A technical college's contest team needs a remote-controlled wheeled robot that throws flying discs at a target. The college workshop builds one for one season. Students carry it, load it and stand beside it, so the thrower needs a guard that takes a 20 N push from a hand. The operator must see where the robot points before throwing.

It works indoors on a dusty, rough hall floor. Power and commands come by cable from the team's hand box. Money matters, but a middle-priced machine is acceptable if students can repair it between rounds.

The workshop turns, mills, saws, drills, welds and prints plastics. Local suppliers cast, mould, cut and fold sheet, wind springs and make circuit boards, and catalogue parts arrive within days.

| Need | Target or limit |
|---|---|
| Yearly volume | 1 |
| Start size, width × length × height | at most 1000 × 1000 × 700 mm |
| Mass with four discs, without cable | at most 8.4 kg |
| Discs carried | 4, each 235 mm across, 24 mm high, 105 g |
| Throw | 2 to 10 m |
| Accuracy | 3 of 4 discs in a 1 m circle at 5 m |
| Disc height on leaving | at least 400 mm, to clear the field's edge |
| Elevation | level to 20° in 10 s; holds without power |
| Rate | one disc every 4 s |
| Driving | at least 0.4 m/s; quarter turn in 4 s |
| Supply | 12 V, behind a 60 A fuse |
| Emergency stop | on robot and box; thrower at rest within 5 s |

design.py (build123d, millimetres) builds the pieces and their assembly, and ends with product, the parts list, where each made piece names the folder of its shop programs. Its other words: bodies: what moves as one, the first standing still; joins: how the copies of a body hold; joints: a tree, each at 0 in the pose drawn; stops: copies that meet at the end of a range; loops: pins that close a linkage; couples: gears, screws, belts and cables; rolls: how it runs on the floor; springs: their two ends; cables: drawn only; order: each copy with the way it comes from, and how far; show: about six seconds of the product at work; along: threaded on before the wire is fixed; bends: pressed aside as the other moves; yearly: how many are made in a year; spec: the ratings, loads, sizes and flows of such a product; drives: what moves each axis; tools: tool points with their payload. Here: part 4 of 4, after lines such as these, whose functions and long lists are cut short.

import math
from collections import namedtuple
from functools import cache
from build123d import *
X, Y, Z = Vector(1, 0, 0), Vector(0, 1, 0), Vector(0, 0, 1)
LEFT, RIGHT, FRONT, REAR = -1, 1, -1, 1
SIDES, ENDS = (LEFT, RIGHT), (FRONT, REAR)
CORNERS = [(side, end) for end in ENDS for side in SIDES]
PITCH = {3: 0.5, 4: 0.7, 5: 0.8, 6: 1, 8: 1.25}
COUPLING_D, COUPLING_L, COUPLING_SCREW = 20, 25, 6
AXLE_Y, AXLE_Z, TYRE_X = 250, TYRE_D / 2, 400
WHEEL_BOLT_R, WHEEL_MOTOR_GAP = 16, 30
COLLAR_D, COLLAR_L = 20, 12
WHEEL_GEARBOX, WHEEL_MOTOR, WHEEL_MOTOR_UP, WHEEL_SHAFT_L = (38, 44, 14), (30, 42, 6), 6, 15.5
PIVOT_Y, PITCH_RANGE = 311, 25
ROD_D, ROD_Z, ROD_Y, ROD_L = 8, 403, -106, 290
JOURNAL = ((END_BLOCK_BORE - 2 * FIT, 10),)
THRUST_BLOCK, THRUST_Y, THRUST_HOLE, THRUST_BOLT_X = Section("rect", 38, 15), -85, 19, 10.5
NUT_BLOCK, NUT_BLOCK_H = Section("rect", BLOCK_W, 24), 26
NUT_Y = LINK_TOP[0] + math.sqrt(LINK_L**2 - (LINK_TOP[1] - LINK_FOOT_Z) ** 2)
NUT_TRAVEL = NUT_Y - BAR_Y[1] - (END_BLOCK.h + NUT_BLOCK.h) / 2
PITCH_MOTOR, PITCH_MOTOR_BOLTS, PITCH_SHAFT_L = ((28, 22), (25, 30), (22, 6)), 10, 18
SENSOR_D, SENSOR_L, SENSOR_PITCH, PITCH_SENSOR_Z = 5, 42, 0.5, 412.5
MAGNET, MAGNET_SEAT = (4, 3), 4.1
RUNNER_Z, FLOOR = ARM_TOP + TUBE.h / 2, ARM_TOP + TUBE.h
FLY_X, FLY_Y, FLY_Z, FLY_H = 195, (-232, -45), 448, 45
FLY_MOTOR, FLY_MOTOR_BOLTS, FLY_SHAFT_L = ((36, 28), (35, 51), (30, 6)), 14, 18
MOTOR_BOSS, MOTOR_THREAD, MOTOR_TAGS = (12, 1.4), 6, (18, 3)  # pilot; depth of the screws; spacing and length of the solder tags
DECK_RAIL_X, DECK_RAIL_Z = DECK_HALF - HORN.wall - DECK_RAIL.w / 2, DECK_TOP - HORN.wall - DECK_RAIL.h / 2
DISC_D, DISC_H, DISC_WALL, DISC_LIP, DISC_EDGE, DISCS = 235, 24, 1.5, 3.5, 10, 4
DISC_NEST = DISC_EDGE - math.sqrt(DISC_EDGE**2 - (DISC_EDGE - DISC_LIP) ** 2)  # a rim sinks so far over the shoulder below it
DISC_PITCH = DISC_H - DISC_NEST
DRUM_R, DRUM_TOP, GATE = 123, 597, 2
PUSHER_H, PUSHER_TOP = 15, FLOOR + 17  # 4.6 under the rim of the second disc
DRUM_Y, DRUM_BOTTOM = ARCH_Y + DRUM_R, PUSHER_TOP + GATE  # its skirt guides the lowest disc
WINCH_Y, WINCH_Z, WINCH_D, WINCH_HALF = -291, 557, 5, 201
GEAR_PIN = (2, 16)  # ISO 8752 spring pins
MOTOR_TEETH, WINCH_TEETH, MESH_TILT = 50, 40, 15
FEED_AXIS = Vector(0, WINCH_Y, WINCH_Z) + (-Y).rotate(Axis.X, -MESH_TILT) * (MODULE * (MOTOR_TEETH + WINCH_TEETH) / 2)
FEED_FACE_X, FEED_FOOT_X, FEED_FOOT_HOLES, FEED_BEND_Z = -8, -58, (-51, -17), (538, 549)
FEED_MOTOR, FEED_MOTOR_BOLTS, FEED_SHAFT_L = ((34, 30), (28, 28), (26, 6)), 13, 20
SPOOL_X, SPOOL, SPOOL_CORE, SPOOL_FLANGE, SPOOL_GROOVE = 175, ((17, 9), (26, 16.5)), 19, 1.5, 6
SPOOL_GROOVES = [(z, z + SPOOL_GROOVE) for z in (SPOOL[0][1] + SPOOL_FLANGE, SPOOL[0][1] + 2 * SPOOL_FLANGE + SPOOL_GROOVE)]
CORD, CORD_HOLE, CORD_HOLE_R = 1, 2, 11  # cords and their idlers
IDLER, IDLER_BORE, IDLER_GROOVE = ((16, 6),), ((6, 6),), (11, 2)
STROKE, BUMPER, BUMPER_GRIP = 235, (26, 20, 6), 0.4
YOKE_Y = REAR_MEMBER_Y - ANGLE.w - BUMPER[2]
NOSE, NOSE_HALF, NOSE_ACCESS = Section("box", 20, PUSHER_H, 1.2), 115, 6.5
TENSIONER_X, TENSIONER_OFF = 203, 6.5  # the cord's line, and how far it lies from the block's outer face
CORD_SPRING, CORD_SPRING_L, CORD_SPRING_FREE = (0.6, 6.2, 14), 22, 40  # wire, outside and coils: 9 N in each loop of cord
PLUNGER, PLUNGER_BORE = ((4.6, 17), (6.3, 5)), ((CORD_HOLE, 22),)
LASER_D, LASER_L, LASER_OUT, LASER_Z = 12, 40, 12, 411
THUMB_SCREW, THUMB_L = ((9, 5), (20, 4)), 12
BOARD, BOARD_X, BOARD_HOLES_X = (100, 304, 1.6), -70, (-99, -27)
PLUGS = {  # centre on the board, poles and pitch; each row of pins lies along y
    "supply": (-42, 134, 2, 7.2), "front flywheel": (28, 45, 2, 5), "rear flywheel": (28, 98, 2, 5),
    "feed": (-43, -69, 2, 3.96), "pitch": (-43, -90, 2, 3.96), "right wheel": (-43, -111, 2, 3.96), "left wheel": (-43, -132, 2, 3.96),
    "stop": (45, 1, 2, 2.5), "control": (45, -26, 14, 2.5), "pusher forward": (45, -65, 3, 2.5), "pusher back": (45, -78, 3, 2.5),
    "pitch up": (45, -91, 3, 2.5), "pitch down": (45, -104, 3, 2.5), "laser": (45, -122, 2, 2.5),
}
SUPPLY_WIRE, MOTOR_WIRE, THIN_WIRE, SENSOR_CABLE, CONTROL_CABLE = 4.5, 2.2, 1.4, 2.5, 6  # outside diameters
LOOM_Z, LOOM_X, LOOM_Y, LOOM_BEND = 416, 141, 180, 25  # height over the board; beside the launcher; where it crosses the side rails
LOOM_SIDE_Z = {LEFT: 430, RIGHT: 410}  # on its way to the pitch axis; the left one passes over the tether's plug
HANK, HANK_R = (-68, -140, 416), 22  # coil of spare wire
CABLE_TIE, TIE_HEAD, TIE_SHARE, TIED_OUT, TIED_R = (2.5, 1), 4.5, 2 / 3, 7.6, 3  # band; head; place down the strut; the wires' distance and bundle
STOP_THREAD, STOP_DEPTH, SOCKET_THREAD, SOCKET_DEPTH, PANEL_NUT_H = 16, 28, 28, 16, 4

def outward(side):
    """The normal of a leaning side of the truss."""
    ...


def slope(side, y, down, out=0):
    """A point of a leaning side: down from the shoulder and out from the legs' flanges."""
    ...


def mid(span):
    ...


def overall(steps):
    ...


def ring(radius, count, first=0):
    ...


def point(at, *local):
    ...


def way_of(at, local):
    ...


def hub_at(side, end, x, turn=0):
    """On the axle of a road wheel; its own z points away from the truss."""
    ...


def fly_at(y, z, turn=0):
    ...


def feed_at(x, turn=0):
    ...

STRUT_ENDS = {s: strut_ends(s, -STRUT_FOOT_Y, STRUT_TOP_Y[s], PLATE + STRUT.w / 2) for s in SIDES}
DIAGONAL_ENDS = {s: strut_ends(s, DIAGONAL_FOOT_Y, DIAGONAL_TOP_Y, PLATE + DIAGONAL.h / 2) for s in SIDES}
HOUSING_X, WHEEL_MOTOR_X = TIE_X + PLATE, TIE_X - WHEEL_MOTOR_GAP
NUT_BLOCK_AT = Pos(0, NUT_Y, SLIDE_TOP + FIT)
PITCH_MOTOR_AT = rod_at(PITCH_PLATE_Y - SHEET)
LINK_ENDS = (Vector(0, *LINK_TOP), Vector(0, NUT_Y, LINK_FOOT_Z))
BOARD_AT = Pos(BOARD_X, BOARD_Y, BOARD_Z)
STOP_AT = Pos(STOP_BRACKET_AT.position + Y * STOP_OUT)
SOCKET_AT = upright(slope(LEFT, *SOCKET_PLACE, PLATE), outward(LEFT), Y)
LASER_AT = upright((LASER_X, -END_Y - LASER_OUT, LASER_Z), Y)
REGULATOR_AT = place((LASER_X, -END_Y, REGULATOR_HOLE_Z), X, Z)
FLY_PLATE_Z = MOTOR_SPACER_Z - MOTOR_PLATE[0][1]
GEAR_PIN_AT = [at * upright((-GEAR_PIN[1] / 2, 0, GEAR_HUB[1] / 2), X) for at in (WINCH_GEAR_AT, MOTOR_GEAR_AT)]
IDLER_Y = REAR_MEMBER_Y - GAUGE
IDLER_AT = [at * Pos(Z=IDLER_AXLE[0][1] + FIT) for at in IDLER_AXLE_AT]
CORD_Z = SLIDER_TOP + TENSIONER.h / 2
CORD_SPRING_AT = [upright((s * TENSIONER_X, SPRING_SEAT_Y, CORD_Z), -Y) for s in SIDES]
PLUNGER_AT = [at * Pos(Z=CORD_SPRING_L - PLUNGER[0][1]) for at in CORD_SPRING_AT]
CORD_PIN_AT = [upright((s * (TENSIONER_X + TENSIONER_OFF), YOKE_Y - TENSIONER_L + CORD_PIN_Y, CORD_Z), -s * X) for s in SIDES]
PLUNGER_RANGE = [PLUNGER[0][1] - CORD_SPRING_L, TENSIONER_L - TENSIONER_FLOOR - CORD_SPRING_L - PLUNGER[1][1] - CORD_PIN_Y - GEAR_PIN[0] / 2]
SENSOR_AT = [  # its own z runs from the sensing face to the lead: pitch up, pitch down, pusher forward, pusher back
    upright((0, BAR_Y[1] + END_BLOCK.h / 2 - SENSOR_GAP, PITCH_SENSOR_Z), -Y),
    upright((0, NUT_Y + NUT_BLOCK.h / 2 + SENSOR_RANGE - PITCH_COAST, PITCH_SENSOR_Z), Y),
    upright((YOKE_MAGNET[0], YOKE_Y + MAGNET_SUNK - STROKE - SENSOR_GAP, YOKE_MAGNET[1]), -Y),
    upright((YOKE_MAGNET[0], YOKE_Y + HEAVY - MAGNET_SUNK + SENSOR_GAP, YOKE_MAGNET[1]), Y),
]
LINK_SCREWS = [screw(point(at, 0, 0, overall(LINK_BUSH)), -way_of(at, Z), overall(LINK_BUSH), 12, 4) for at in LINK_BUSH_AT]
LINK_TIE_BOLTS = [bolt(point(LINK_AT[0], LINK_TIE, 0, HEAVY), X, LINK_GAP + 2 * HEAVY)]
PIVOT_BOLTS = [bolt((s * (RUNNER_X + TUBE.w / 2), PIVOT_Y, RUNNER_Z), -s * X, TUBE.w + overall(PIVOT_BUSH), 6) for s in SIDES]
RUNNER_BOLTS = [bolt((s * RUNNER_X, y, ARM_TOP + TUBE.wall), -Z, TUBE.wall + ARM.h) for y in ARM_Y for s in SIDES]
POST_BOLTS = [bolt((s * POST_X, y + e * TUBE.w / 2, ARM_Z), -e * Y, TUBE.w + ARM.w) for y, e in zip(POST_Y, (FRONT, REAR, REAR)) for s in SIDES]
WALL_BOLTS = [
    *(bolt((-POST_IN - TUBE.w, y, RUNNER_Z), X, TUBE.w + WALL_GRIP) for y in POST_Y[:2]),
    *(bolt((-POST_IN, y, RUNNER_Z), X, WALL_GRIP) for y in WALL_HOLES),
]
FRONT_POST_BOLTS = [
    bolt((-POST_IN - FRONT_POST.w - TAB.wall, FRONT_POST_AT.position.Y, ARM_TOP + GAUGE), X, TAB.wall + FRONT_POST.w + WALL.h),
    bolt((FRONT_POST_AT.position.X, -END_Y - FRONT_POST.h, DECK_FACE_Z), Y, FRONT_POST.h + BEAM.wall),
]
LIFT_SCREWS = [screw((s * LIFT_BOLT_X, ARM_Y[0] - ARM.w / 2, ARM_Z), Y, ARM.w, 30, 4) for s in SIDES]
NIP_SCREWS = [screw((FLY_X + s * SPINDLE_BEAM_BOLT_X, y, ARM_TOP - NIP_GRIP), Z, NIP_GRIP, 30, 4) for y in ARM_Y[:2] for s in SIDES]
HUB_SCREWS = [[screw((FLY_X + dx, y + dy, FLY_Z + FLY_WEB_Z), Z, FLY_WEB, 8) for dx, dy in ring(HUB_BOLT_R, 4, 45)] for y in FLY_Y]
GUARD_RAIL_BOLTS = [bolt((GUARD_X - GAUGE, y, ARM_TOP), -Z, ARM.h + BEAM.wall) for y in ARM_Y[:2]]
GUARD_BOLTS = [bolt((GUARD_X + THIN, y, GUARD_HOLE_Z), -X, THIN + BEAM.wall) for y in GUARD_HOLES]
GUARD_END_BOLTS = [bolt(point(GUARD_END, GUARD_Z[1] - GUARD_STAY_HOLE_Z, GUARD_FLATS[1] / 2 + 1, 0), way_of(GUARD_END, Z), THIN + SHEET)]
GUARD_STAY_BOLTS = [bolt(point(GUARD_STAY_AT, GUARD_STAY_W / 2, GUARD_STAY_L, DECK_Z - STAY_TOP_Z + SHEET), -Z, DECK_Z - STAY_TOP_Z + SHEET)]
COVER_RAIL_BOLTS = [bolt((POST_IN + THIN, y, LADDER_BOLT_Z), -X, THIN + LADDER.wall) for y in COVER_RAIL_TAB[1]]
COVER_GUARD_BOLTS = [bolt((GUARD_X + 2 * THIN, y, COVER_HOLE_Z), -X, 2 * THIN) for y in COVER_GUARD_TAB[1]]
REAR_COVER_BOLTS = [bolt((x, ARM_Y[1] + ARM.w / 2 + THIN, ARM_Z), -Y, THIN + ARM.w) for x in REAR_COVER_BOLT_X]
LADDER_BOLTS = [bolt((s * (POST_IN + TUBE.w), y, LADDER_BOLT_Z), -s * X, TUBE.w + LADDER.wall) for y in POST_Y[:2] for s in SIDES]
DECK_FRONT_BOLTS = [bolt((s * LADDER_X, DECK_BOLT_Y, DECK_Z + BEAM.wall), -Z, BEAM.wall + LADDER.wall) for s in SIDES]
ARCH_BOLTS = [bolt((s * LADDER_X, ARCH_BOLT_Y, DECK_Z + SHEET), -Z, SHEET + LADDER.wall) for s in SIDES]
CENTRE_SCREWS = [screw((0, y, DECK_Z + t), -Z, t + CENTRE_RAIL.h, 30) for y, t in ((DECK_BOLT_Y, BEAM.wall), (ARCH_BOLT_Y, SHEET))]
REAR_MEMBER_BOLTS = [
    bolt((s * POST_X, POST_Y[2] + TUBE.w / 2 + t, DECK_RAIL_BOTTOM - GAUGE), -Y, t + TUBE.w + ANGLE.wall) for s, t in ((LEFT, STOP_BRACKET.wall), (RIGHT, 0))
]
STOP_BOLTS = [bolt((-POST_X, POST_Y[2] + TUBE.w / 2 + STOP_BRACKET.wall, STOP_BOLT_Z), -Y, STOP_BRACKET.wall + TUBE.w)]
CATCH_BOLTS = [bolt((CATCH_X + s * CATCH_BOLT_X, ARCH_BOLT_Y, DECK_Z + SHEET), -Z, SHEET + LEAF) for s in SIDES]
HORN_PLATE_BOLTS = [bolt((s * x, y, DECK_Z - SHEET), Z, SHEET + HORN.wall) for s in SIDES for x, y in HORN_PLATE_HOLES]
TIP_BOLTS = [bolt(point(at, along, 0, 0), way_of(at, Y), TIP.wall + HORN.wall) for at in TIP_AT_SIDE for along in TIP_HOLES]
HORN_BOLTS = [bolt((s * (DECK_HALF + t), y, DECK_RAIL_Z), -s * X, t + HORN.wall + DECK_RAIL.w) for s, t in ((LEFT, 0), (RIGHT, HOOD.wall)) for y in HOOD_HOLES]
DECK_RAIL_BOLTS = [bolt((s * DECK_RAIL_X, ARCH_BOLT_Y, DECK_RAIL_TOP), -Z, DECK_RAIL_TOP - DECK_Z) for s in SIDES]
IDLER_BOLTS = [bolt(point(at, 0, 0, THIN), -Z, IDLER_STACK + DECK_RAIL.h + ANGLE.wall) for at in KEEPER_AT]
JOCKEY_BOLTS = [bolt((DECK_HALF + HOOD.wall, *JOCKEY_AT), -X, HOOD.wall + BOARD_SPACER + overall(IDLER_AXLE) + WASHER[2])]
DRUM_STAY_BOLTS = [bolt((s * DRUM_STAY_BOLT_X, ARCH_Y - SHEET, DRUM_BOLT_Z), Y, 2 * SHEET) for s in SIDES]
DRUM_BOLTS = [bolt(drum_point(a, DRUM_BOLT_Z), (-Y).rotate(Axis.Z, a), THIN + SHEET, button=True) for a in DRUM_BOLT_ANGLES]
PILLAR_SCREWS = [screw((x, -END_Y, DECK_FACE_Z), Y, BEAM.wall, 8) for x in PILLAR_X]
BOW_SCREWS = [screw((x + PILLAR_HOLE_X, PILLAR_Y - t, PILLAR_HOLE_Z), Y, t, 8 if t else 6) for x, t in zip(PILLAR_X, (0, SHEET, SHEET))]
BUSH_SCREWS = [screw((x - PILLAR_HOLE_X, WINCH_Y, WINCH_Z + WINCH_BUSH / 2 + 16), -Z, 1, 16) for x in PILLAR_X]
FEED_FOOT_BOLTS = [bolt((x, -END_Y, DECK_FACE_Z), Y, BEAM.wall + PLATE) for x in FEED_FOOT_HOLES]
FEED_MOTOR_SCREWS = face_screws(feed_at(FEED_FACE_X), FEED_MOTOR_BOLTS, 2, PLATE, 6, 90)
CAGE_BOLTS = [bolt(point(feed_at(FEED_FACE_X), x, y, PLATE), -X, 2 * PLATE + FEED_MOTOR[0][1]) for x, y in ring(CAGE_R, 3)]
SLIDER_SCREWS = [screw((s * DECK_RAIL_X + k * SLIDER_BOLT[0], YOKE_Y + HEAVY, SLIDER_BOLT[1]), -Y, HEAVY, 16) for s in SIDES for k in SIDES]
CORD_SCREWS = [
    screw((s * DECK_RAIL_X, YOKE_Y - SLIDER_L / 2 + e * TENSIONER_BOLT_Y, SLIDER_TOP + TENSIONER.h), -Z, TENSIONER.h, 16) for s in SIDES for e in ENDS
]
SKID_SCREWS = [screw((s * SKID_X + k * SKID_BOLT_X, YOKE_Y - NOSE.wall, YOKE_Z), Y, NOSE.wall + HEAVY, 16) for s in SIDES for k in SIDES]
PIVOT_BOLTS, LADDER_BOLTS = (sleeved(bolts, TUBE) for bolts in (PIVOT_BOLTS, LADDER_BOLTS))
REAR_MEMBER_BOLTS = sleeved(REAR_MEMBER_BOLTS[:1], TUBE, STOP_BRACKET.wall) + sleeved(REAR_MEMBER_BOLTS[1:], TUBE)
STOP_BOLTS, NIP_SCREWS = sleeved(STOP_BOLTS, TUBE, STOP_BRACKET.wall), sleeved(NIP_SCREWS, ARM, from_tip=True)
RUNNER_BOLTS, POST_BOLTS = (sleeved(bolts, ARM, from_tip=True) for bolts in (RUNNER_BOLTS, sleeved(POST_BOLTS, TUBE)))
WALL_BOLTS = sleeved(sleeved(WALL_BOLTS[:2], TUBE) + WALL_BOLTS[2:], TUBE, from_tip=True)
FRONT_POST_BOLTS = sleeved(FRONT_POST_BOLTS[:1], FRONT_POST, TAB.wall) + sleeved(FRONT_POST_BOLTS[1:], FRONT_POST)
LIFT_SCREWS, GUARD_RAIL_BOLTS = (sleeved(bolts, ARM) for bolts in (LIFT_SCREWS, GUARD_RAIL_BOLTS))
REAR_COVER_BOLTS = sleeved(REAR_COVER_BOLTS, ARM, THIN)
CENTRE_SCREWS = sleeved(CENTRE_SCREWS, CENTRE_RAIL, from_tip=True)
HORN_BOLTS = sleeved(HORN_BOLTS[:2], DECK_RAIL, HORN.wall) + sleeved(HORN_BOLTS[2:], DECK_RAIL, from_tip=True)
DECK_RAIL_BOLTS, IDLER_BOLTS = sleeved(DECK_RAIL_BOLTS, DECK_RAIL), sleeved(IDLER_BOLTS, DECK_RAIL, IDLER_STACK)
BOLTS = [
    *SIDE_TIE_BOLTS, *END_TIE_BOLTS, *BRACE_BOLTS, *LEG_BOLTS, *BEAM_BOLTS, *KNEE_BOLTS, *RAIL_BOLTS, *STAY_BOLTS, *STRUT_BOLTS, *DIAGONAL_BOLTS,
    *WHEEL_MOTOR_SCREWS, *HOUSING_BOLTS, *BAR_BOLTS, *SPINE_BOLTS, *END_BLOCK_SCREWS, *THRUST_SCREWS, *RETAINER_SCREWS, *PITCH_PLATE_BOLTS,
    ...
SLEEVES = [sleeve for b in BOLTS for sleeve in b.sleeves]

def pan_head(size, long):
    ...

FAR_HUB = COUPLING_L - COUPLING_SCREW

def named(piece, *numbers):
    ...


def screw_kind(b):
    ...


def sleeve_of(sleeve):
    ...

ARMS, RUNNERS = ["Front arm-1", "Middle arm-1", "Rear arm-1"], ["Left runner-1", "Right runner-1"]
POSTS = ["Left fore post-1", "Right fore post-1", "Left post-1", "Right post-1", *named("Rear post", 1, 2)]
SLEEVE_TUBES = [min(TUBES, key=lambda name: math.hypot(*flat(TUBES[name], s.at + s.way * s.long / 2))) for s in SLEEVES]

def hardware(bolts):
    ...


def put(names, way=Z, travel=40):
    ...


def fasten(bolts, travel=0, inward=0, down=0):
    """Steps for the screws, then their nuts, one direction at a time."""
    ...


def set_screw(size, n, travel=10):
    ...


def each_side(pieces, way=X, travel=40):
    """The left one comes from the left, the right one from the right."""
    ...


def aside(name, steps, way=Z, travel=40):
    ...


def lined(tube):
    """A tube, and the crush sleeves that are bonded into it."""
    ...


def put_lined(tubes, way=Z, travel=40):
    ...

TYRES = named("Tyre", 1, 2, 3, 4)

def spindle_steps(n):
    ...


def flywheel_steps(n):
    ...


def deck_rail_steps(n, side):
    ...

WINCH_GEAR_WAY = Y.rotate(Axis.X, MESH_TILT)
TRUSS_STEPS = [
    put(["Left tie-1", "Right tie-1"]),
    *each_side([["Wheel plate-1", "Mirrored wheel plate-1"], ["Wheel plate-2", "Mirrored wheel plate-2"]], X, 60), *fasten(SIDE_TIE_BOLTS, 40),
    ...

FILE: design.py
DECK_STEPS = [
    put("Deck front-1"), put(["Left ladder rail-1", "Right ladder rail-1"], -Z), *put_lined(["Centre rail-1"], -Z), *fasten(DECK_FRONT_BOLTS),
    *aside("arch", [put("Arch member-1"), put(named("Drum stay", 1, 2), Y), *fasten(DRUM_STAY_BOLTS), put("Disc catch-1", -Z), *fasten(CATCH_BOLTS)], Z, 50),
    *fasten(ARCH_BOLTS), put("Hold-down-1", -Z), *fasten(CENTRE_SCREWS),
    put(named("Short spacer", 3, 4)), *deck_rail_steps(1, LEFT), *deck_rail_steps(2, RIGHT), *fasten(DECK_RAIL_BOLTS),
    *each_side(["Left horn-1", "Right horn-1"]), put(named("Horn plate", 1, 2), -Z), *fasten(HORN_PLATE_BOLTS),
    *each_side(named("Horn tip", 1, 2)), *fasten(TIP_BOLTS, 25), put("Stay spacer-1", -Z), put("Guard stay-1", -Z), *fasten(GUARD_STAY_BOLTS),
    *aside("hood", [put("Hood-1"), put("Board spacer-9", -X), put("Idler axle-3", -X), put("Idler-3", -X), put("Washer-1", -X), *fasten(JOCKEY_BOLTS)], X, 50),
    *fasten(HORN_BOLTS),
    *aside("feed motor", [
        put("Feed bracket-1"), put("Bracket bush-1", X, 10), put(["Feed motor-1", "Feed motor shaft-1"], -X), *fasten(FEED_MOTOR_SCREWS),
        put(named("Long spacer", 7, 8, 9), -X), put("Cage plate-1", -X, 50), *fasten(CAGE_BOLTS),
        put("Motor gear-1", X), put("Gear pin-2", way_of(GEAR_PIN_AT[1], Z), 20),
    ]),
    *fasten(FEED_FOOT_BOLTS),
    *(step for n in (1, 2, 3) for step in aside(f"pillar {n}", [put(f"Pillar-{n}"), put(f"Winch bush-{n}", X, 20), *fasten(BUSH_SCREWS[n - 1:n])])),
    *fasten(PILLAR_SCREWS), put("Winch gear-1", WINCH_GEAR_WAY, 50), put("Winch shaft-1", X, 420), put("Gear pin-1", way_of(GEAR_PIN_AT[0], Z), 20),
    put("Bow-1", -Y, 5), *fasten(BOW_SCREWS), *each_side(named("Spool", 1, 2)), set_screw(3, 1), set_screw(3, 2),
    *aside("drum", [put("Drum-1"), put("Seam strap-1", Y)], Z, 60), *fasten(DRUM_BOLTS),
    *aside("pusher", [put("Yoke-1"), put(["Magnet-3", "Nose-1"], -Y), put(named("Skid", 1, 2), Y), *fasten(SKID_SCREWS)], -Z),
    *fasten(SLIDER_SCREWS), put("Rear member-1", Y, 20), put(named("Rail spacer", 5, 6)),
    put(named("Idler axle", 1, 2)), put(named("Idler", 1, 2)), put(named("Cord keeper", 1, 2)), *fasten(IDLER_BOLTS),
]
LAUNCHER_STEPS = [
    *lined("Front arm-1"), put("Lift block-1", Y), *fasten(LIFT_SCREWS),
    *aside("lift links", [put("Link spacer-1"), *each_side(named("Lift link", 1, 2)), *fasten(LINK_TIE_BOLTS)], Y),
    *each_side(named("Link bush", 1, 2), X, 10), *fasten(LINK_SCREWS[:2]),
    *put_lined(RUNNERS), *put_lined(["Middle arm-1"], X, 450), *put_lined(["Rear arm-1"], -Z), *fasten(RUNNER_BOLTS),
    put(named("Rail spacer", 1, 2, 3, 4), -X), put("Reaction rail-1", -X), put("Grip strip-1", X),
    *put_lined(POSTS), *fasten(POST_BOLTS + WALL_BOLTS),
    put(named("Limit sensor", 3, 4), Y, 50), put(named("Sensor nut", 1, 3), -Y, 35), put(named("Sensor nut", 2, 4), Y, 15),
    put(named("Nut strip", 1, 2)), put("Spindle beam-1", -Z), put(named("Wide washer", 1, 2, 3, 4), -Z), *fasten(NIP_SCREWS),
    *spindle_steps(1), *spindle_steps(2),
    put("Guard rail-1", -Z), *fasten(GUARD_RAIL_BOLTS), put("Guard-1", Z, 120), *fasten(GUARD_BOLTS),
    put("Rear cover-1", Y), *fasten(REAR_COVER_BOLTS), *flywheel_steps(1), *flywheel_steps(2),
    *aside("deck", DECK_STEPS, Z, 80), *fasten(LADDER_BOLTS, down=25), *fasten(GUARD_END_BOLTS),
    put("Flywheel cover-1", X), *fasten(COVER_RAIL_BOLTS, down=25), *fasten(COVER_GUARD_BOLTS, inward=30, down=110),
    put("Stop bracket-1", Y), *fasten(REAR_MEMBER_BOLTS + STOP_BOLTS, 20), put("Stop button-1"), put("Stop button nut-1", -Z, 26),
    *put_lined(["Front post-1"], -Y), put("Lifting tab-1", -X), *fasten(FRONT_POST_BOLTS, 30),
]
ORDER = [
    *TRUSS_STEPS, *aside("launcher", LAUNCHER_STEPS, Z, 200),
    *each_side(named("Pivot bush", 1, 2), -X, 10), *fasten(PIVOT_BOLTS), *each_side(named("Link bush", 3, 4), X, 10), *fasten(LINK_SCREWS[2:]),
    *(put(f"Disc-{n + 1}", Z, 150) for n in range(DISCS)),
]


def members(steps):
    return [name for step in steps for name in (members(step["steps"]) if "group" in step else step["put"]) if name[0] != "@"]


def wheel_body(n):
    names = [f"{piece}-{n}" for piece in ("Rim", "Axle", "Axle ring", "Wheel nut")] + [TYRES[n - 1]] + named("Wheel bearing inner", 2 * n - 1, 2 * n)
    if n > 2:
        return names + [f"Axle collar-{n - 2}", f"Set screw M4-{8 + n}"]
    return names + [f"Wheel coupling-{n}", f"Wheel motor shaft-{n}", *named("Set screw M4", 2 * n - 1, 2 * n)]


def flywheel_body(n):
    pieces = ("Flywheel", "Tread", "Hub", "Key", "Spindle", "Inner ring", "Flywheel nut", "Spindle coupling", "Flywheel motor shaft")
    small = named("Spindle bearing inner", 2 * n - 1, 2 * n) + named("Set screw M4", 3 + 2 * n, 4 + 2 * n) + hardware(HUB_SCREWS[n - 1])
    return [f"{piece}-{n}" for piece in pieces] + small


WHEELS = ("left front wheel", "right front wheel", "left rear wheel", "right rear wheel")
FLYWHEELS = ("front flywheel", "rear flywheel")
IDLERS, PLUNGERS = ("left idler", "right idler", "jockey pulley"), ("left plunger", "right plunger")
MOVING = {
    **{name: wheel_body(n) for n, name in enumerate(WHEELS, 1)},
    "lead screw": [
        "Lead screw-1", "Journal-1", "Thrust bearing inner-1", *named("Thrust nut", 1, 2), "Pitch coupling-1", "Pitch motor shaft-1",
        *named("Set screw M4", 9, 10),
    ],
    "nut": ["Nut block-1", *named("Magnet", 1, 2), *named("Link bush", 3, 4), *hardware(LINK_SCREWS[2:])],
    "links": [*named("Lift link", 1, 2), "Link spacer-1", *hardware(LINK_TIE_BOLTS)],
    **{name: flywheel_body(n) for n, name in enumerate(FLYWHEELS, 1)},
    "feed gear": ["Motor gear-1", "Feed motor shaft-1", "Gear pin-2"],
    "winch": ["Winch shaft-1", "Winch gear-1", "Gear pin-1", *named("Spool", 1, 2), *named("Set screw M3", 1, 2)],
    "pusher": [
        "Yoke-1", "Nose-1", "Magnet-3", *(name for piece in ("Skid", "Slider", "Tensioner", "Cord spring", "Cord pin") for name in named(piece, 1, 2)),
        *hardware(SLIDER_SCREWS + CORD_SCREWS + SKID_SCREWS),
    ],
    **{name: named("Plunger", n) for n, name in enumerate(PLUNGERS, 1)},
    **{name: named("Idler", n) for n, name in enumerate(IDLERS, 1)},
    "disc": ["Disc-1"],
    "stack": named("Disc", *range(2, DISCS + 1)),
}
LAUNCHER = [name for name in members(LAUNCHER_STEPS) if name not in sum(MOVING.values(), [])]
LAUNCHER += named("Pivot bush", 1, 2) + hardware(PIVOT_BOLTS)

EXTRUSION, SHEET_ALLOY, BAR_ALLOY = "aluminium 6063-T6", "aluminium 5052-H32", "aluminium 6061-T6"
ACETAL, STEEL = "acetal (POM)", "free-cutting steel 11SMnPb30"
MADE = {
    (EXTRUSION, "aluminium"): (
        "Front beam", "Rear beam", "Plain leg", "Pierced leg", "Right rear leg", "Left tie", "Right tie", "Front tie", "Rear tie", "Corner brace",
        "Short strut", "Long strut", "Diagonal", "Rear stay", "Front bar", "Middle bar", "Rear bar", "Board bar", "Spine", "Left lug", "Right lug",
        "Laser bracket", "Front arm", "Middle arm", "Rear arm", "Left runner", "Right runner", "Reaction rail", "Left fore post", "Right fore post",
        "Left post", "Right post", "Rear post", "Front post", "Lifting tab", "Spindle beam", "Guard rail", "Deck front", "Left horn", "Right horn",
        "Horn tip", "Deck rail", "Hood", "Left ladder rail", "Right ladder rail", "Centre rail", "Rear member", "Nose", "Stop bracket",
        "Short spacer", "Rail spacer", "Board spacer", "Stay spacer", "Link spacer", "Long spacer",
        "Short sleeve", "Rail sleeve", "Tube sleeve", "Arm sleeve", "Wide arm sleeve", "Pivot sleeve"),
    (SHEET_ALLOY, "aluminium"): (
        "Leg gusset", "Wheel plate", "Mirrored wheel plate", "Knee strap", "Left side rail", "Right side rail", "Lift link", "Retainer", "Bearing cap",
        "Guard stay", "Horn plate", "Arch member", "Drum", "Seam strap", "Drum stay", "Bow", "Feed bracket", "Cage plate", "Yoke", "Cord keeper"),
    (SHEET_ALLOY, "#8f928f paint"): ("Guard", "Flywheel cover", "Rear cover"),
    (BAR_ALLOY, "aluminium"): (
        "Wheel housing", "Wheel ring", "Axle ring", "Thrust block", "Lift block", "Laser block", "Spindle housing", "Outer ring", "Inner ring",
        "Hub", "Flywheel", "Pillar", "Spool", "Motor spacer", "Motor plate", "Nut strip"),
    (STEEL, "steel"): ("Axle", "Spindle", "Winch shaft"),
    ("brass C360", "brass"): ("Nut block", "Link bush", "Pivot bush", "Idler axle", "Journal", "Plunger"),
    ("spring steel", "steel"): ("Cord spring",),
    ("stainless spring steel 301", "stainless steel"): ("Disc catch",),
    ("brass C260", "brass"): ("Pitch plate",),
    (ACETAL, "#e6dcb8 plastic"): ("Motor gear", "Winch gear"),
    (ACETAL, "white plastic"): ("End block", "Hold-down", "Slider", "Skid", "Idler", "Nut slide", "Tensioner"),
    ("silicone", "#5e2a1c rubber"): ("Tread",),
    ("rubber NR", "black rubber"): ("Grip strip", "Bumper"),
    ("FR4", "green plastic"): ("Relay board",),
}


def thread(d, start, end, male=False, pitch=None):
    return {"male": male, "d": d, "pitch": pitch or PITCH[d], "from": start, "to": end}


def unit(name, finish, material, grams, *threads):
    return {"bought": name, "finish": finish, "material": material, "grams": grams, **({"threads": threads} if threads else {})}


def gearmotor(piece, name, grams, holes):
    tapped = [thread(3, (x, y, 0), (x, y, -MOTOR_THREAD)) for x, y in holes]
    return {piece: unit(name, "zinc steel", "steel", grams, *tapped), piece + " shaft": unit(name, "steel", "steel", 6)}


def set_threads(*heights):
    return [thread(4, (ROD_D / 2, 0, z), (COUPLING_D / 2, 0, z)) for z in heights]


PIECES = {
    **{name: {"folder": name.lower().replace(" ", "_").replace("-", "_"), "material": material, "finish": finish}
       for (material, finish), names in MADE.items() for name in names},
    **{screw_kind(b): {"bought": f"{'ISO7380' if b.button else 'ISO7045' if pan_head(b.size, b.length) else 'ISO4762'} M{b.size}x{b.length}"} for b in BOLTS},
    **{name: {"bought": standard} for name, standard in {
        "Nut M3": "ISO10511 M3", "Nut M4": "ISO10511 M4", "Nut M6": "ISO7040 M6", "Magnet": f"MAGNET {MAGNET[0]}x{MAGNET[1]}",
        "Wheel nut": "ISO10511 M4", "Flywheel nut": "ISO7040 M8", "Thrust nut": "ISO7040 M8", "Sensor nut": f"ISO4035 M{SENSOR_D}x{SENSOR_PITCH}",
        "Washer": "ISO7089 M3", "Wide washer": "ISO7089 M4", "Set screw M3": "ISO4026 M3x6", "Set screw M4": "ISO4026 M4x6",
        "Lead screw": f"ROD M{ROD_D}x{ROD_L}",
        "Wheel bearing inner": "BEARING 626", "Wheel bearing outer": "BEARING 626", "Spindle bearing inner": "BEARING 608",
        "Spindle bearing outer": "BEARING 608", "Thrust bearing inner": "BEARING 608", "Thrust bearing outer": "BEARING 608",
    }.items()},
    **gearmotor("Wheel motor", "DC motor with spur gearhead, 12 V 15 W, 60:1, 80 rpm, 1 N m", 140, ring(WHEEL_BOLT_R, 3)),
    **gearmotor("Flywheel motor", "DC motor with planetary gearhead, 12 V 60 W, 5:1, 2100 rpm, 0.2 N m", 270, ring(FLY_MOTOR_BOLTS, 4)),
    **gearmotor("Feed motor", "DC motor with spur gearhead, 12 V 10 W, 30:1, 120 rpm, 0.5 N m", 140, ring(FEED_MOTOR_BOLTS, 2, 90)),
    **gearmotor("Pitch motor", "DC motor with planetary gearhead, 12 V 25 W, 19:1, 590 rpm, 0.28 N m", 130, ring(PITCH_MOTOR_BOLTS, 2, 90)),
    "Wheel coupling": unit("jaw coupling 20 x 25, bores 6 and 6", "yellow paint", "aluminium", 17, *set_threads(COUPLING_SCREW, FAR_HUB)),
    "Spindle coupling": unit("jaw coupling 20 x 25, bores 6 and 6", "aluminium", "aluminium", 17, *set_threads(COUPLING_SCREW, FAR_HUB)),
    "Pitch coupling": unit("jaw coupling 20 x 25, bores 6 and 8", "aluminium", "aluminium", 16, *set_threads(COUPLING_SCREW, FAR_HUB)),
    "Axle collar": unit("shaft collar 6 x 20 x 12", "brass", "brass", 28, *set_threads(COLLAR_L / 2)),
    "Tyre": unit("model-car tyre 120 x 50, chevron tread", "black rubber", "rubber", 90),
    "Rim": unit("model-car wheel 58 x 44, 12 mm hexagon", "black plastic", "PA6", 28),
    "Key": unit("parallel key DIN 6885 A 2 x 2 x 12", "steel", "steel", 0.4),
    **{name: unit("spring pin ISO 8752 2 x 16", "blackened steel", "spring steel", 0.3) for name in ("Gear pin", "Cord pin")},
    "Winch bush": unit("sintered bronze bush 5 x 8 x 15", "bronze", "sintered bronze", 3),
    "Bracket bush": unit("flanged plastic plain bearing 5 x 7 x 4, flange 11 x 1", "dark grey plastic", "PA6-GF30", 0.2),
    "Limit sensor": unit("Hall limit sensor M5, either pole, switches at 4 mm, 12 V PNP normally closed, 200 mA", "stainless steel", "stainless steel", 6,
                         thread(SENSOR_D, (0, 0, 0), (0, 0, SENSOR_L), True, SENSOR_PITCH)),
    "Laser": unit("laser module 650 nm 1 mW 3 V, 12 x 40", "black paint", "brass", 15),
    "Laser regulator": unit("regulator module 12 V to 3 V 0.1 A", "#1f7a55 plastic", "FR4", 2),
    "Thumb screw": unit("knurled thumb screw M4 x 12", "brass", "brass", 14, thread(4, (0, 0, 0), (0, 0, -THUMB_L), True)),
    "Stop button": unit("latching emergency stop button 16 mm, normally closed, 3 A", "red plastic", "PA6", 18,
                        thread(STOP_THREAD, (0, 0, 0), (0, 0, -10), True, 1)),
    "Stop button nut": unit("panel nut M16 x 1", "zinc steel", "zinc", 3, thread(STOP_THREAD, (0, 0, 0), (0, 0, PANEL_NUT_H), pitch=1)),
    "Tether socket": unit("keyed panel socket M28, 2 poles 60 A and 14 poles 3 A", "chrome", "zinc", 48,
                          thread(SOCKET_THREAD, (0, 0, 0), (0, 0, -10), True, 1)),
    "Socket nut": unit("panel nut M28 x 1", "zinc steel", "zinc", 7, thread(SOCKET_THREAD, (0, 0, 0), (0, 0, PANEL_NUT_H), pitch=1)),
    "Cable tie": unit("nylon cable tie 100 x 2.5", "white plastic", "PA6", 0.3),
    "Disc": {**unit("flying disc 235 mm", "#1d5a96 plastic", "HDPE", 105), "prop": True},
}
PIECES["Nut block"]["threads"] = [thread(ROD_D, *(point(NUT_BLOCK_AT.inverse(), 0, NUT_Y + end * NUT_BLOCK.h / 2, ROD_Z) for end in ENDS))]
PIECES["Journal"]["threads"] = [thread(ROD_D, (0, 0, 0), (0, 0, overall(JOURNAL)))]
PIECES["Disc catch"]["flexible"] = True

JOINS = [
    *([tyre, f"Rim-{n}", "glue"] for n, tyre in enumerate(TYRES, 1)),
    *([f"Tread-{n}", f"Flywheel-{n}", "overmould"] for n in (1, 2)),
    *([sleeve_of(sleeve), tube, "glue"] for sleeve, tube in zip(SLEEVES, SLEEVE_TUBES)),
    ["Seam strap-1", "Drum-1", "glue"],
    ["Journal-1", "Lead screw-1", "glue"],
    ["Cable tie-1", "Diagonal-1", "tie"],
    ["Cable tie-2", "Long strut-1", "tie"],
    ["Grip strip-1", "Reaction rail-1", "glue"],
    *([f"Disc-{n + 1}", f"Disc-{n}", "rests"] for n in range(2, DISCS)),
    *([f"Magnet-{n}", piece, "glue"] for n, piece in enumerate(("Nut block-1", "Nut block-1", "Yoke-1"), 1)),
    ["Thrust bearing outer-1", "Thrust block-1", "press"],
    ["Bracket bush-1", "Feed bracket-1", "press"],
    ["Gear pin-1", "Winch shaft-1", "press"],
    ["Gear pin-2", "Feed motor shaft-1", "press"],
    *([f"Cord pin-{n}", f"Tensioner-{n}", "press"] for n in (1, 2)),
    *([f"Bumper-{n + 1}", f"Deck rail-{n % 2 + 1}", "press"] for n in range(4)),
]


def hinge(name, on, at, axis, **more):
    return {"name": name, "type": "hinge", "on": on, "moves": name, "at": at, "axis": axis, **more}


CORD_R, THROW = (SPOOL_CORE + CORD) / 2, 900
NOSE_GAP = YOKE_Y - NOSE.w - DRUM_Y - DISC_D / 2
IDLER_TURNS = {name: way * math.degrees(2 * STROKE / (IDLER_GROOVE[0] + CORD)) for name, way in zip(IDLERS, (1, -1, -1))}
JOINTS = [
    *(hinge(name, "truss", (s * TYRE_X, e * AXLE_Y, AXLE_Z), X) for name, (s, e) in zip(WHEELS, CORNERS)),
    {"name": "pitch", "type": "hinge", "on": "truss", "moves": "launcher", "at": (0, PIVOT_Y, RUNNER_Z), "axis": -X, "range": [0, PITCH_RANGE]},
    {"name": "nut", "type": "slide", "on": "truss", "moves": "nut", "at": (0, NUT_Y, ROD_Z), "axis": -Y, "range": [0, NUT_TRAVEL]},
    hinge("lead screw", "truss", (0, THRUST_Y, ROD_Z), Y),
    hinge("links", "nut", LINK_ENDS[1], X),
    *(hinge(name, "launcher", (FLY_X, y, FLY_Z), Z) for name, y in zip(FLYWHEELS, FLY_Y)),
    hinge("feed gear", "launcher", FEED_AXIS, X),
    hinge("winch", "launcher", (0, WINCH_Y, WINCH_Z), X),
    {"name": "feed", "type": "slide", "on": "launcher", "moves": "pusher", "at": (0, YOKE_Y, DECK_RAIL_Z), "axis": -Y, "range": [0, STROKE]},
    *(hinge(name, "launcher", at.position, way_of(at, Z)) for name, at in zip(IDLERS, IDLER_AT)),  # the cords turn them
    *({"name": name, "type": "slide", "on": "pusher", "moves": name, "at": at.position, "axis": -Y, "range": PLUNGER_RANGE, "holds_by": "load"}
      for name, at in zip(PLUNGERS, PLUNGER_AT)),
    # the disc rolls along the grip strip, spins and flies free, and the stack tips a little as the pusher returns
    {"name": "disc", "type": "slide", "on": "launcher", "moves": "disc", "at": (0, DRUM_Y, FLOOR), "axis": -Y, "range": [0, THROW],
     "after": {"stack": DISC_NEST}, "loose": True},
    {"name": "stack", "type": "slide", "on": "launcher", "moves": "stack", "at": (0, DRUM_Y, FLOOR), "axis": Z, "range": [-DISC_PITCH, DRUM_TOP - FLOOR],
     "after": {"disc": THROW}, "loose": True},
]


# ---------------------------------------------------------------- cables
def lead(d, colour, **legs):
    """A cable round the given corners, on one body after the other."""
    through = []
    for body, corners in legs.items():
        corners = [Vector(corner) for corner in corners]
        runs = [b - a for a, b in zip(corners, corners[1:])]
        room = [run.length / (1 if k in (0, len(runs) - 1) else 2) for k, run in enumerate(runs)]
        cuts = [0, *(min(LOOM_BEND, a, b) for a, b in zip(room, room[1:])), 0]
        for a, run, first, last in zip(corners, runs, cuts, cuts[1:]):
            way, free = run.normalized(), run.length - first - last
            through += [[body, a + way * along, way] for along in ((first, first + free) if free > 1 else (first + free * (not last),))]
    return {"d": d, "finish": colour + " rubber", "through": through}


def pair(d, route):
    """A red and a black wire side by side; the route is given for wire -1 or 1."""
    return [lead(d, colour, **route(k)) for k, colour in ((-1, "red"), (1, "black"))]


def beside(k, *corners):
    return [Vector(corner) + Vector(1, 1, 1) * k for corner in corners]


def plug(name, k=0, top=LOOM_Z):
    """Up from the middle of a plug, or from one of its two pins."""
    x, y, _, pitch = PLUGS[name]
    pin = point(BOARD_AT, x, y - k * pitch / 2, BOARD[2])
    return [pin, Vector(pin.X, pin.Y, top + k)]


def tag(at, k, long, up=0):
    """Into one of the two solder tags behind a motor."""
    return [point(at, up, k * MOTOR_TAGS[0] / 2, -long - back) for back in (LOOM_BEND - 5, MOTOR_TAGS[1])]


def hank(k, n):
    """Spare wire, coiled under the launch floor."""
    turns = [(-1, 1), (-1, -1), (1, -1), (1, 1)] * 2
    return [Vector(HANK) + Vector(x * (HANK_R + k), -5 * n - 1.2 * i, z * (HANK_R - k)) for i, (x, z) in enumerate(turns)]


def over_pivot(side, lane):
    """The two ends of the slack loop beside the pitch axis: on the truss, and on the launcher."""
    x, y = side * (LOOM_X + lane), PIVOT_Y - LOOM_BEND
    return [(x, LOOM_Y - lane, LOOM_SIDE_Z[side]), (x, y, LOOM_SIDE_Z[side])], [(x, y, RUNNER_Z), (x, y - 40, RUNNER_Z)]


def along_strut(ends, out, *shares):
    return [ends[1] + (ends[0] - ends[1]) * share + out for share in shares]


def wheel_tag(side, k):
    return tag(hub_at(side, FRONT, WHEEL_MOTOR_X), k, WHEEL_GEARBOX[2] + sum(WHEEL_MOTOR[1:]), WHEEL_MOTOR_UP)


def left_leg_route(k):
    leg = [slope(LEFT, -280, 55, 16), slope(LEFT, -288, 200, 14), slope(LEFT, -274, 360, 6), (-312, -262, 108), (-262, -258, 96)]
    return {"truss": [*plug("left wheel", k), *beside(k, (-108, -135, LOOM_Z), (-100, -215, 400), *leg), *wheel_tag(LEFT, k)]}


def left_diagonal_route(k):
    diagonal = along_strut(DIAGONAL_ENDS[LEFT], TIED_OUT * outward(LEFT), 0.1, 0.5, 0.88)
    over_motor = [(-318, -200, 112), (-262, -228, 96)]
    return {"truss": [*plug("left wheel", k), *beside(k, (-138, -60, 410), (-140, 120, 385), *diagonal, *over_motor), *wheel_tag(LEFT, k)]}


def right_wheel_route(k):
    strut = along_strut(STRUT_ENDS[RIGHT], -TIED_OUT * outward(RIGHT), 0.4, 0.6, 0.8)
    down = beside(k, (-10, -165, 365), (110, -100, 320), *strut, (245, -225, 105))
    return {"truss": [*plug("right wheel", k), *beside(k, (-70, -110, LOOM_Z)), *hank(k, 0)[:-1], *down, *wheel_tag(RIGHT, k)]}


def pitch_route(k):
    end = tag(PITCH_MOTOR_AT, -k, overall(PITCH_MOTOR))
    return {"truss": [*plug("pitch", k), *beside(k, (-60, -100, LOOM_Z)), *hank(k, 2), *beside(k, (-22, -208, LOOM_Z)), *end]}


def flywheel_route(n, k):
    below, above = over_pivot(RIGHT, 5 * n + 1.2 * k)
    pin = tag(fly_at(FLY_Y[n], FLY_PLATE_Z), k, overall(FLY_MOTOR))[1]
    truss = [*plug(FLYWHEELS[n], k), *beside(k, (-48 + 6 * n, 190, LOOM_Z), (-42, 250 - 5 * n, 392), (55, 245 - 5 * n, 392), (75, LOOM_Y - 5 * n, 404)), *below]
    launcher = [*above, *beside(k, (LOOM_X + 6, 135, RUNNER_Z), (170, 115, 398), (234 - 5 * n, 85, 398), (234 - 5 * n, FLY_Y[n] + 45, 398)), pin + X * 35, pin]
    return {"truss": truss, "launcher": launcher}


def feed_route(k):
    below, above = over_pivot(LEFT, 1.2 * k)
    launcher = [*above, *beside(k, (-LOOM_X, -235, RUNNER_Z), (-130, -262, 546), (-122, -325, 546)), *tag(feed_at(FEED_FACE_X), k, overall(FEED_MOTOR))]
    return {"truss": [*plug("feed", k), *beside(k, (-116, 105, LOOM_Z)), *below], "launcher": launcher}


def laser_route(k):
    pin = point(REGULATOR_AT, 5 * k, -15, 0)
    return {"truss": [*plug("laser", k), *beside(k, (-58, -108, LOOM_Z), (-45, -205, 392)), pin + Y * 30, pin]}


def diode_route(k):
    pin, back = point(REGULATOR_AT, 2 * k, -11, 0), point(LASER_AT, 0, 0, LASER_L) + X * 2 * k
    return {"truss": [pin, pin + Y * 44, back + Y * 16, back]}

def socket_route(name, k, across, top, *corners):
    pin = point(SOCKET_AT, 4 * k, across, -SOCKET_DEPTH)
    return {"truss": [*plug(name, k, top), *beside(2.5 * k, *corners), pin - outward(LEFT) * 35, pin]}


def stop_route(k):
    below, above = over_pivot(LEFT, 11 + 0.8 * k)
    pin = point(STOP_AT, 0, 3 * k, -STOP_DEPTH)
    launcher = [*above, *beside(k, (-LOOM_X - 40, 245, RUNNER_Z), (-LOOM_X - 35, pin.Y, RUNNER_Z), (-LOOM_X - 20, pin.Y, 482)), pin - Z * 17, pin]
    return {"truss": [*plug("stop", k), *beside(k, (-70, 50, LOOM_Z), (-125, 110, LOOM_Z)), *below], "launcher": launcher}


def sensor_lead(n):
    return [point(SENSOR_AT[n], 0, 0, SENSOR_L + back) for back in (20, 0)]


def pusher_sensor_route(n, name, *corners):
    below, above = over_pivot(LEFT, 3 * n - 1)
    return {"truss": [*plug(name), (-75 + 4 * n, 20, LOOM_Z), (-100 + 4 * n, 110, LOOM_Z), *below], "launcher": [*above, *corners, *sensor_lead(n)]}


def cords(side):
    """Low-stretch braid: one from the tensioner's pin straight to the underside of the spool, one from its plunger round the idler to the top."""
    n = SIDES.index(side)
    inner, outer = (side * (SPOOL_X + mid(groove)) for groove in SPOOL_GROOVES)
    x, turn, z = side * DECK_RAIL_X, (IDLER_GROOVE[0] + CORD) / 2, IDLER_AT[0].position.Z + overall(IDLER) / 2
    onto_spool = lambda groove, high: [["launcher", (groove, WINCH_Y + 1, high), -Y], ["winch", (groove, WINCH_Y, high), -Y]]
    pull = [["pusher", point(CORD_PIN_AT[n], 0, 0, TENSIONER_OFF) - Y * GEAR_PIN[0] / 2, -Y], *onto_spool(outer, WINCH_Z - CORD_R)]
    back = [
        [PLUNGERS[n], point(PLUNGER_AT[n], 0, 0, overall(PLUNGER)), Y], ["pusher", (side * TENSIONER_X, YOKE_Y, CORD_Z), Y],
        ["launcher", (x + side * turn, IDLER_Y, z), Y], ["launcher", (x, IDLER_Y + turn, z), -side * X], ["launcher", (x - side * turn, IDLER_Y, z), -Y],
    ]
    if side == RIGHT:
        back.append(["launcher", point(IDLER_AT[2], 0, 0, overall(IDLER) / 2) - Z * turn, -Y])
    back += onto_spool(inner, WINCH_Z + CORD_R)
    return [{"d": CORD, "finish": "white plastic", "through": through} for through in (pull, back)]


# Supply: 12 V from a battery with a 60 A fuse in the operator's box, through the tether socket, 6 mm2 wire and an XT60 plug to the relay board.
# All motors together take 16 A at their rating, and 50 A for the two seconds of a start.
# Control rail: 12 V, 0.5 A behind a 2 A fuse. It runs through the box's stop button, its start button with a holding relay beside it, and the
# robot's stop button, and only then feeds every relay coil and sensor. Either stop, or a loss of supply, drops them all until start is pressed.
# Drive rail: 12 V, 5.6 A (16 A stalled), from the main relay and a 20 A fuse.
# Wheel motors (1.3 A, 3.9 A stalled), pitch motor (2.1 A, 6.2 A), feed motor (0.9 A, 2.5 A): each has a self-resetting fuse that trips on a stall,
# and two 10 A changeover relays that reverse it and short it when idle or stopped; JST VH plugs, 1.25 mm2 wire.
# Flywheel motors (5 A, 17 A at the start): each has its own 20 A fuse, a self-resetting fuse of 5.5 A, a MOSFET with a freewheel diode that the box
# pulses, and a 30 A changeover relay that parts it from the supply and brakes it in about 4 s when stopped; XT30 plugs, 1.25 mm2 wire.
# Laser rail: 3 V, 0.03 A from the regulator module, which the board feeds with 12 V.
# The left wheel motor has two pairs of wires in parallel, one down the leg and one down the diagonal.
# Limit sensors: each has a three-core cable, and feeds the coil of the relay that drives toward it.
# The operator's switches and two speed knobs reach the board by the fourteen-core cable. There is no encoder or fan.
CABLES = [
    *pair(SUPPLY_WIRE, lambda k: socket_route("supply", k, 3, LOOM_Z + 14, (-88, 200, 425), (-78, 232, 385))),
    lead(CONTROL_CABLE, "black", **socket_route("control", 0, -6, LOOM_Z + 3, (-58, 45, LOOM_Z + 3), (-62, 195, LOOM_Z), (-62, 235, 385))),
    *pair(THIN_WIRE, stop_route),
    *(wire for route in (left_leg_route, left_diagonal_route, right_wheel_route, pitch_route, feed_route) for wire in pair(MOTOR_WIRE, route)),
    *(wire for n in range(2) for wire in pair(MOTOR_WIRE, lambda k: flywheel_route(n, k))),
    *pair(THIN_WIRE, laser_route),
    *pair(THIN_WIRE, diode_route),
    lead(SENSOR_CABLE, "black", truss=[*plug("pitch up"), *sensor_lead(0)]),
    lead(SENSOR_CABLE, "black", truss=[*plug("pitch down"), (-36, -20, LOOM_Z + 2), (-30, 233, 410), *sensor_lead(1)]),
    lead(SENSOR_CABLE, "black", **pusher_sensor_route(2, "pusher forward", (-LOOM_X - 5, 31, RUNNER_Z))),
    lead(SENSOR_CABLE, "black", **pusher_sensor_route(3, "pusher back", (-LOOM_X - 30, 245, RUNNER_Z), (-LOOM_X - 25, 412, RUNNER_Z))),
    *cords(LEFT),
    *cords(RIGHT),
]

# Throw: the treads squeeze the disc 3.5 mm, set from 1.5 to 5.5, against the grip strip; the pusher takes it 25 mm into the first nip.
# It rolls off at up to half of the rim speed, 8.8 m/s at 2100 rpm.
# Aim: the front wheels run against each other and scrub the nose round the rear axle at 0.5 rad/s; on rough ground that takes 1 N m from each motor.
product = {
    "name": "Flying-disc launcher robot",
    "yearly": 1,
    "pieces": PIECES,
    "bodies": {"truss": ["Front beam-1"], "launcher": LAUNCHER, **MOVING},
    "joins": JOINS,
    "joints": JOINTS,
    "loops": [{"between": ["links", "launcher"], "at": LINK_ENDS[0], "axis": X}],
    "couples": [
        {"follows": "lead screw", "drive": "nut", "ratio": 360 / PITCH[ROD_D], "between": ["Lead screw-1", "Nut block-1"]},
        # four cords that wind on and off the two spools
        {"follows": "winch", "drive": "feed", "ratio": -math.degrees(1 / CORD_R), "cable": True, "drum": "Spool-1"},
        {"follows": "feed gear", "drive": "winch", "ratio": -WINCH_TEETH / MOTOR_TEETH, "between": ["Motor gear-1", "Winch gear-1"]},
    ],
    "stops": [
        {"joint": "feed", "at": 0, "between": ["Slider-1", "Bumper-3"]},
        {"joint": "feed", "at": STROKE, "between": ["Slider-1", "Bumper-1"]},
        {"joint": "nut", "at": 0, "between": ["Nut block-1", "End block-2"]},
        {"joint": "nut", "at": NUT_TRAVEL, "between": ["Nut block-1", "End block-1"]},
        {"joint": "pitch", "at": 0, "between": ["Left runner-1", "Front beam-1"]},
        *({"joint": name, "at": at, "between": [f"Plunger-{n}", f"{piece}-{n}"]}
          for n, name in enumerate(PLUNGERS, 1) for at, piece in zip(PLUNGER_RANGE, ("Tensioner", "Cord pin"))),
    ],
    "springs": [
        {"copy": f"Cord spring-{n}", "from": ["pusher", at.position], "to": [name, point(at, 0, 0, CORD_SPRING_L)]}
        for n, (name, at) in enumerate(zip(PLUNGERS, CORD_SPRING_AT), 1)
    ],
    "bends": [["Disc catch-1", "Disc-1"]],
    "rolls": {"along": -Y, "wheels": [list(wheel) for wheel in zip(WHEELS, TYRES)]},
    "drives": [
        *({"joint": WHEELS[n - 1], "by": [f"Wheel motor-{n}", f"Wheel motor shaft-{n}"], "rated": 1, "peak": 3, "speed": 480} for n in (1, 2)),
        *({"joint": FLYWHEELS[n - 1], "by": [f"Flywheel motor-{n}", f"Flywheel motor shaft-{n}"], "rated": 0.2, "peak": 0.7, "speed": speed}
          for n, speed in ((1, 12600), (2, 9000))),
        {"joint": "feed", "by": ["Feed motor-1", "Feed motor shaft-1"], "rated": 35, "peak": 90, "speed": 157},
        {"joint": "pitch", "by": ["Pitch motor-1", "Pitch motor shaft-1"], "rated": 27, "peak": 80, "speed": 3.2},  # torque at 0, its least; mean speed
    ],
    "tools": [{"on": "Left runner-1", "at": (0, DRUM_Y, FLOOR), "payload_kg": DISCS * 0.105}],
    "cables": CABLES,
    "order": ORDER,
    "show": [
        {"move": {"roll": 300}, "seconds": 1.2},
        {"move": {"pitch": 15, "front flywheel": 720, "rear flywheel": 500}, "seconds": 1.5},
        {"move": {"feed": NOSE_GAP, "stack": DISC_NEST, "front flywheel": 820, "rear flywheel": 570}, "seconds": 0.1, "steady": True},
        {"move": {"feed": STROKE, **IDLER_TURNS, "disc": STROKE - NOSE_GAP, "front flywheel": 2160, "rear flywheel": 1500}, "seconds": 1.5, "steady": True},
        {"move": {"disc": THROW, "front flywheel": 2880, "rear flywheel": 2000}, "seconds": 0.6, "steady": True},
        {"move": {"stack": PUSHER_TOP - FLOOR - DISC_PITCH, "front flywheel": 2980, "rear flywheel": 2070}, "seconds": 0.1, "steady": True},
        {"move": {"feed": 0, **dict.fromkeys(IDLERS, 0), "pitch": 0, "front flywheel": 3600, "rear flywheel": 2500}, "seconds": 1.5},
        {"move": {"stack": -DISC_PITCH}, "seconds": 0.2},
    ],
    "spec": {"grams": 8400, "volts": 12},
}
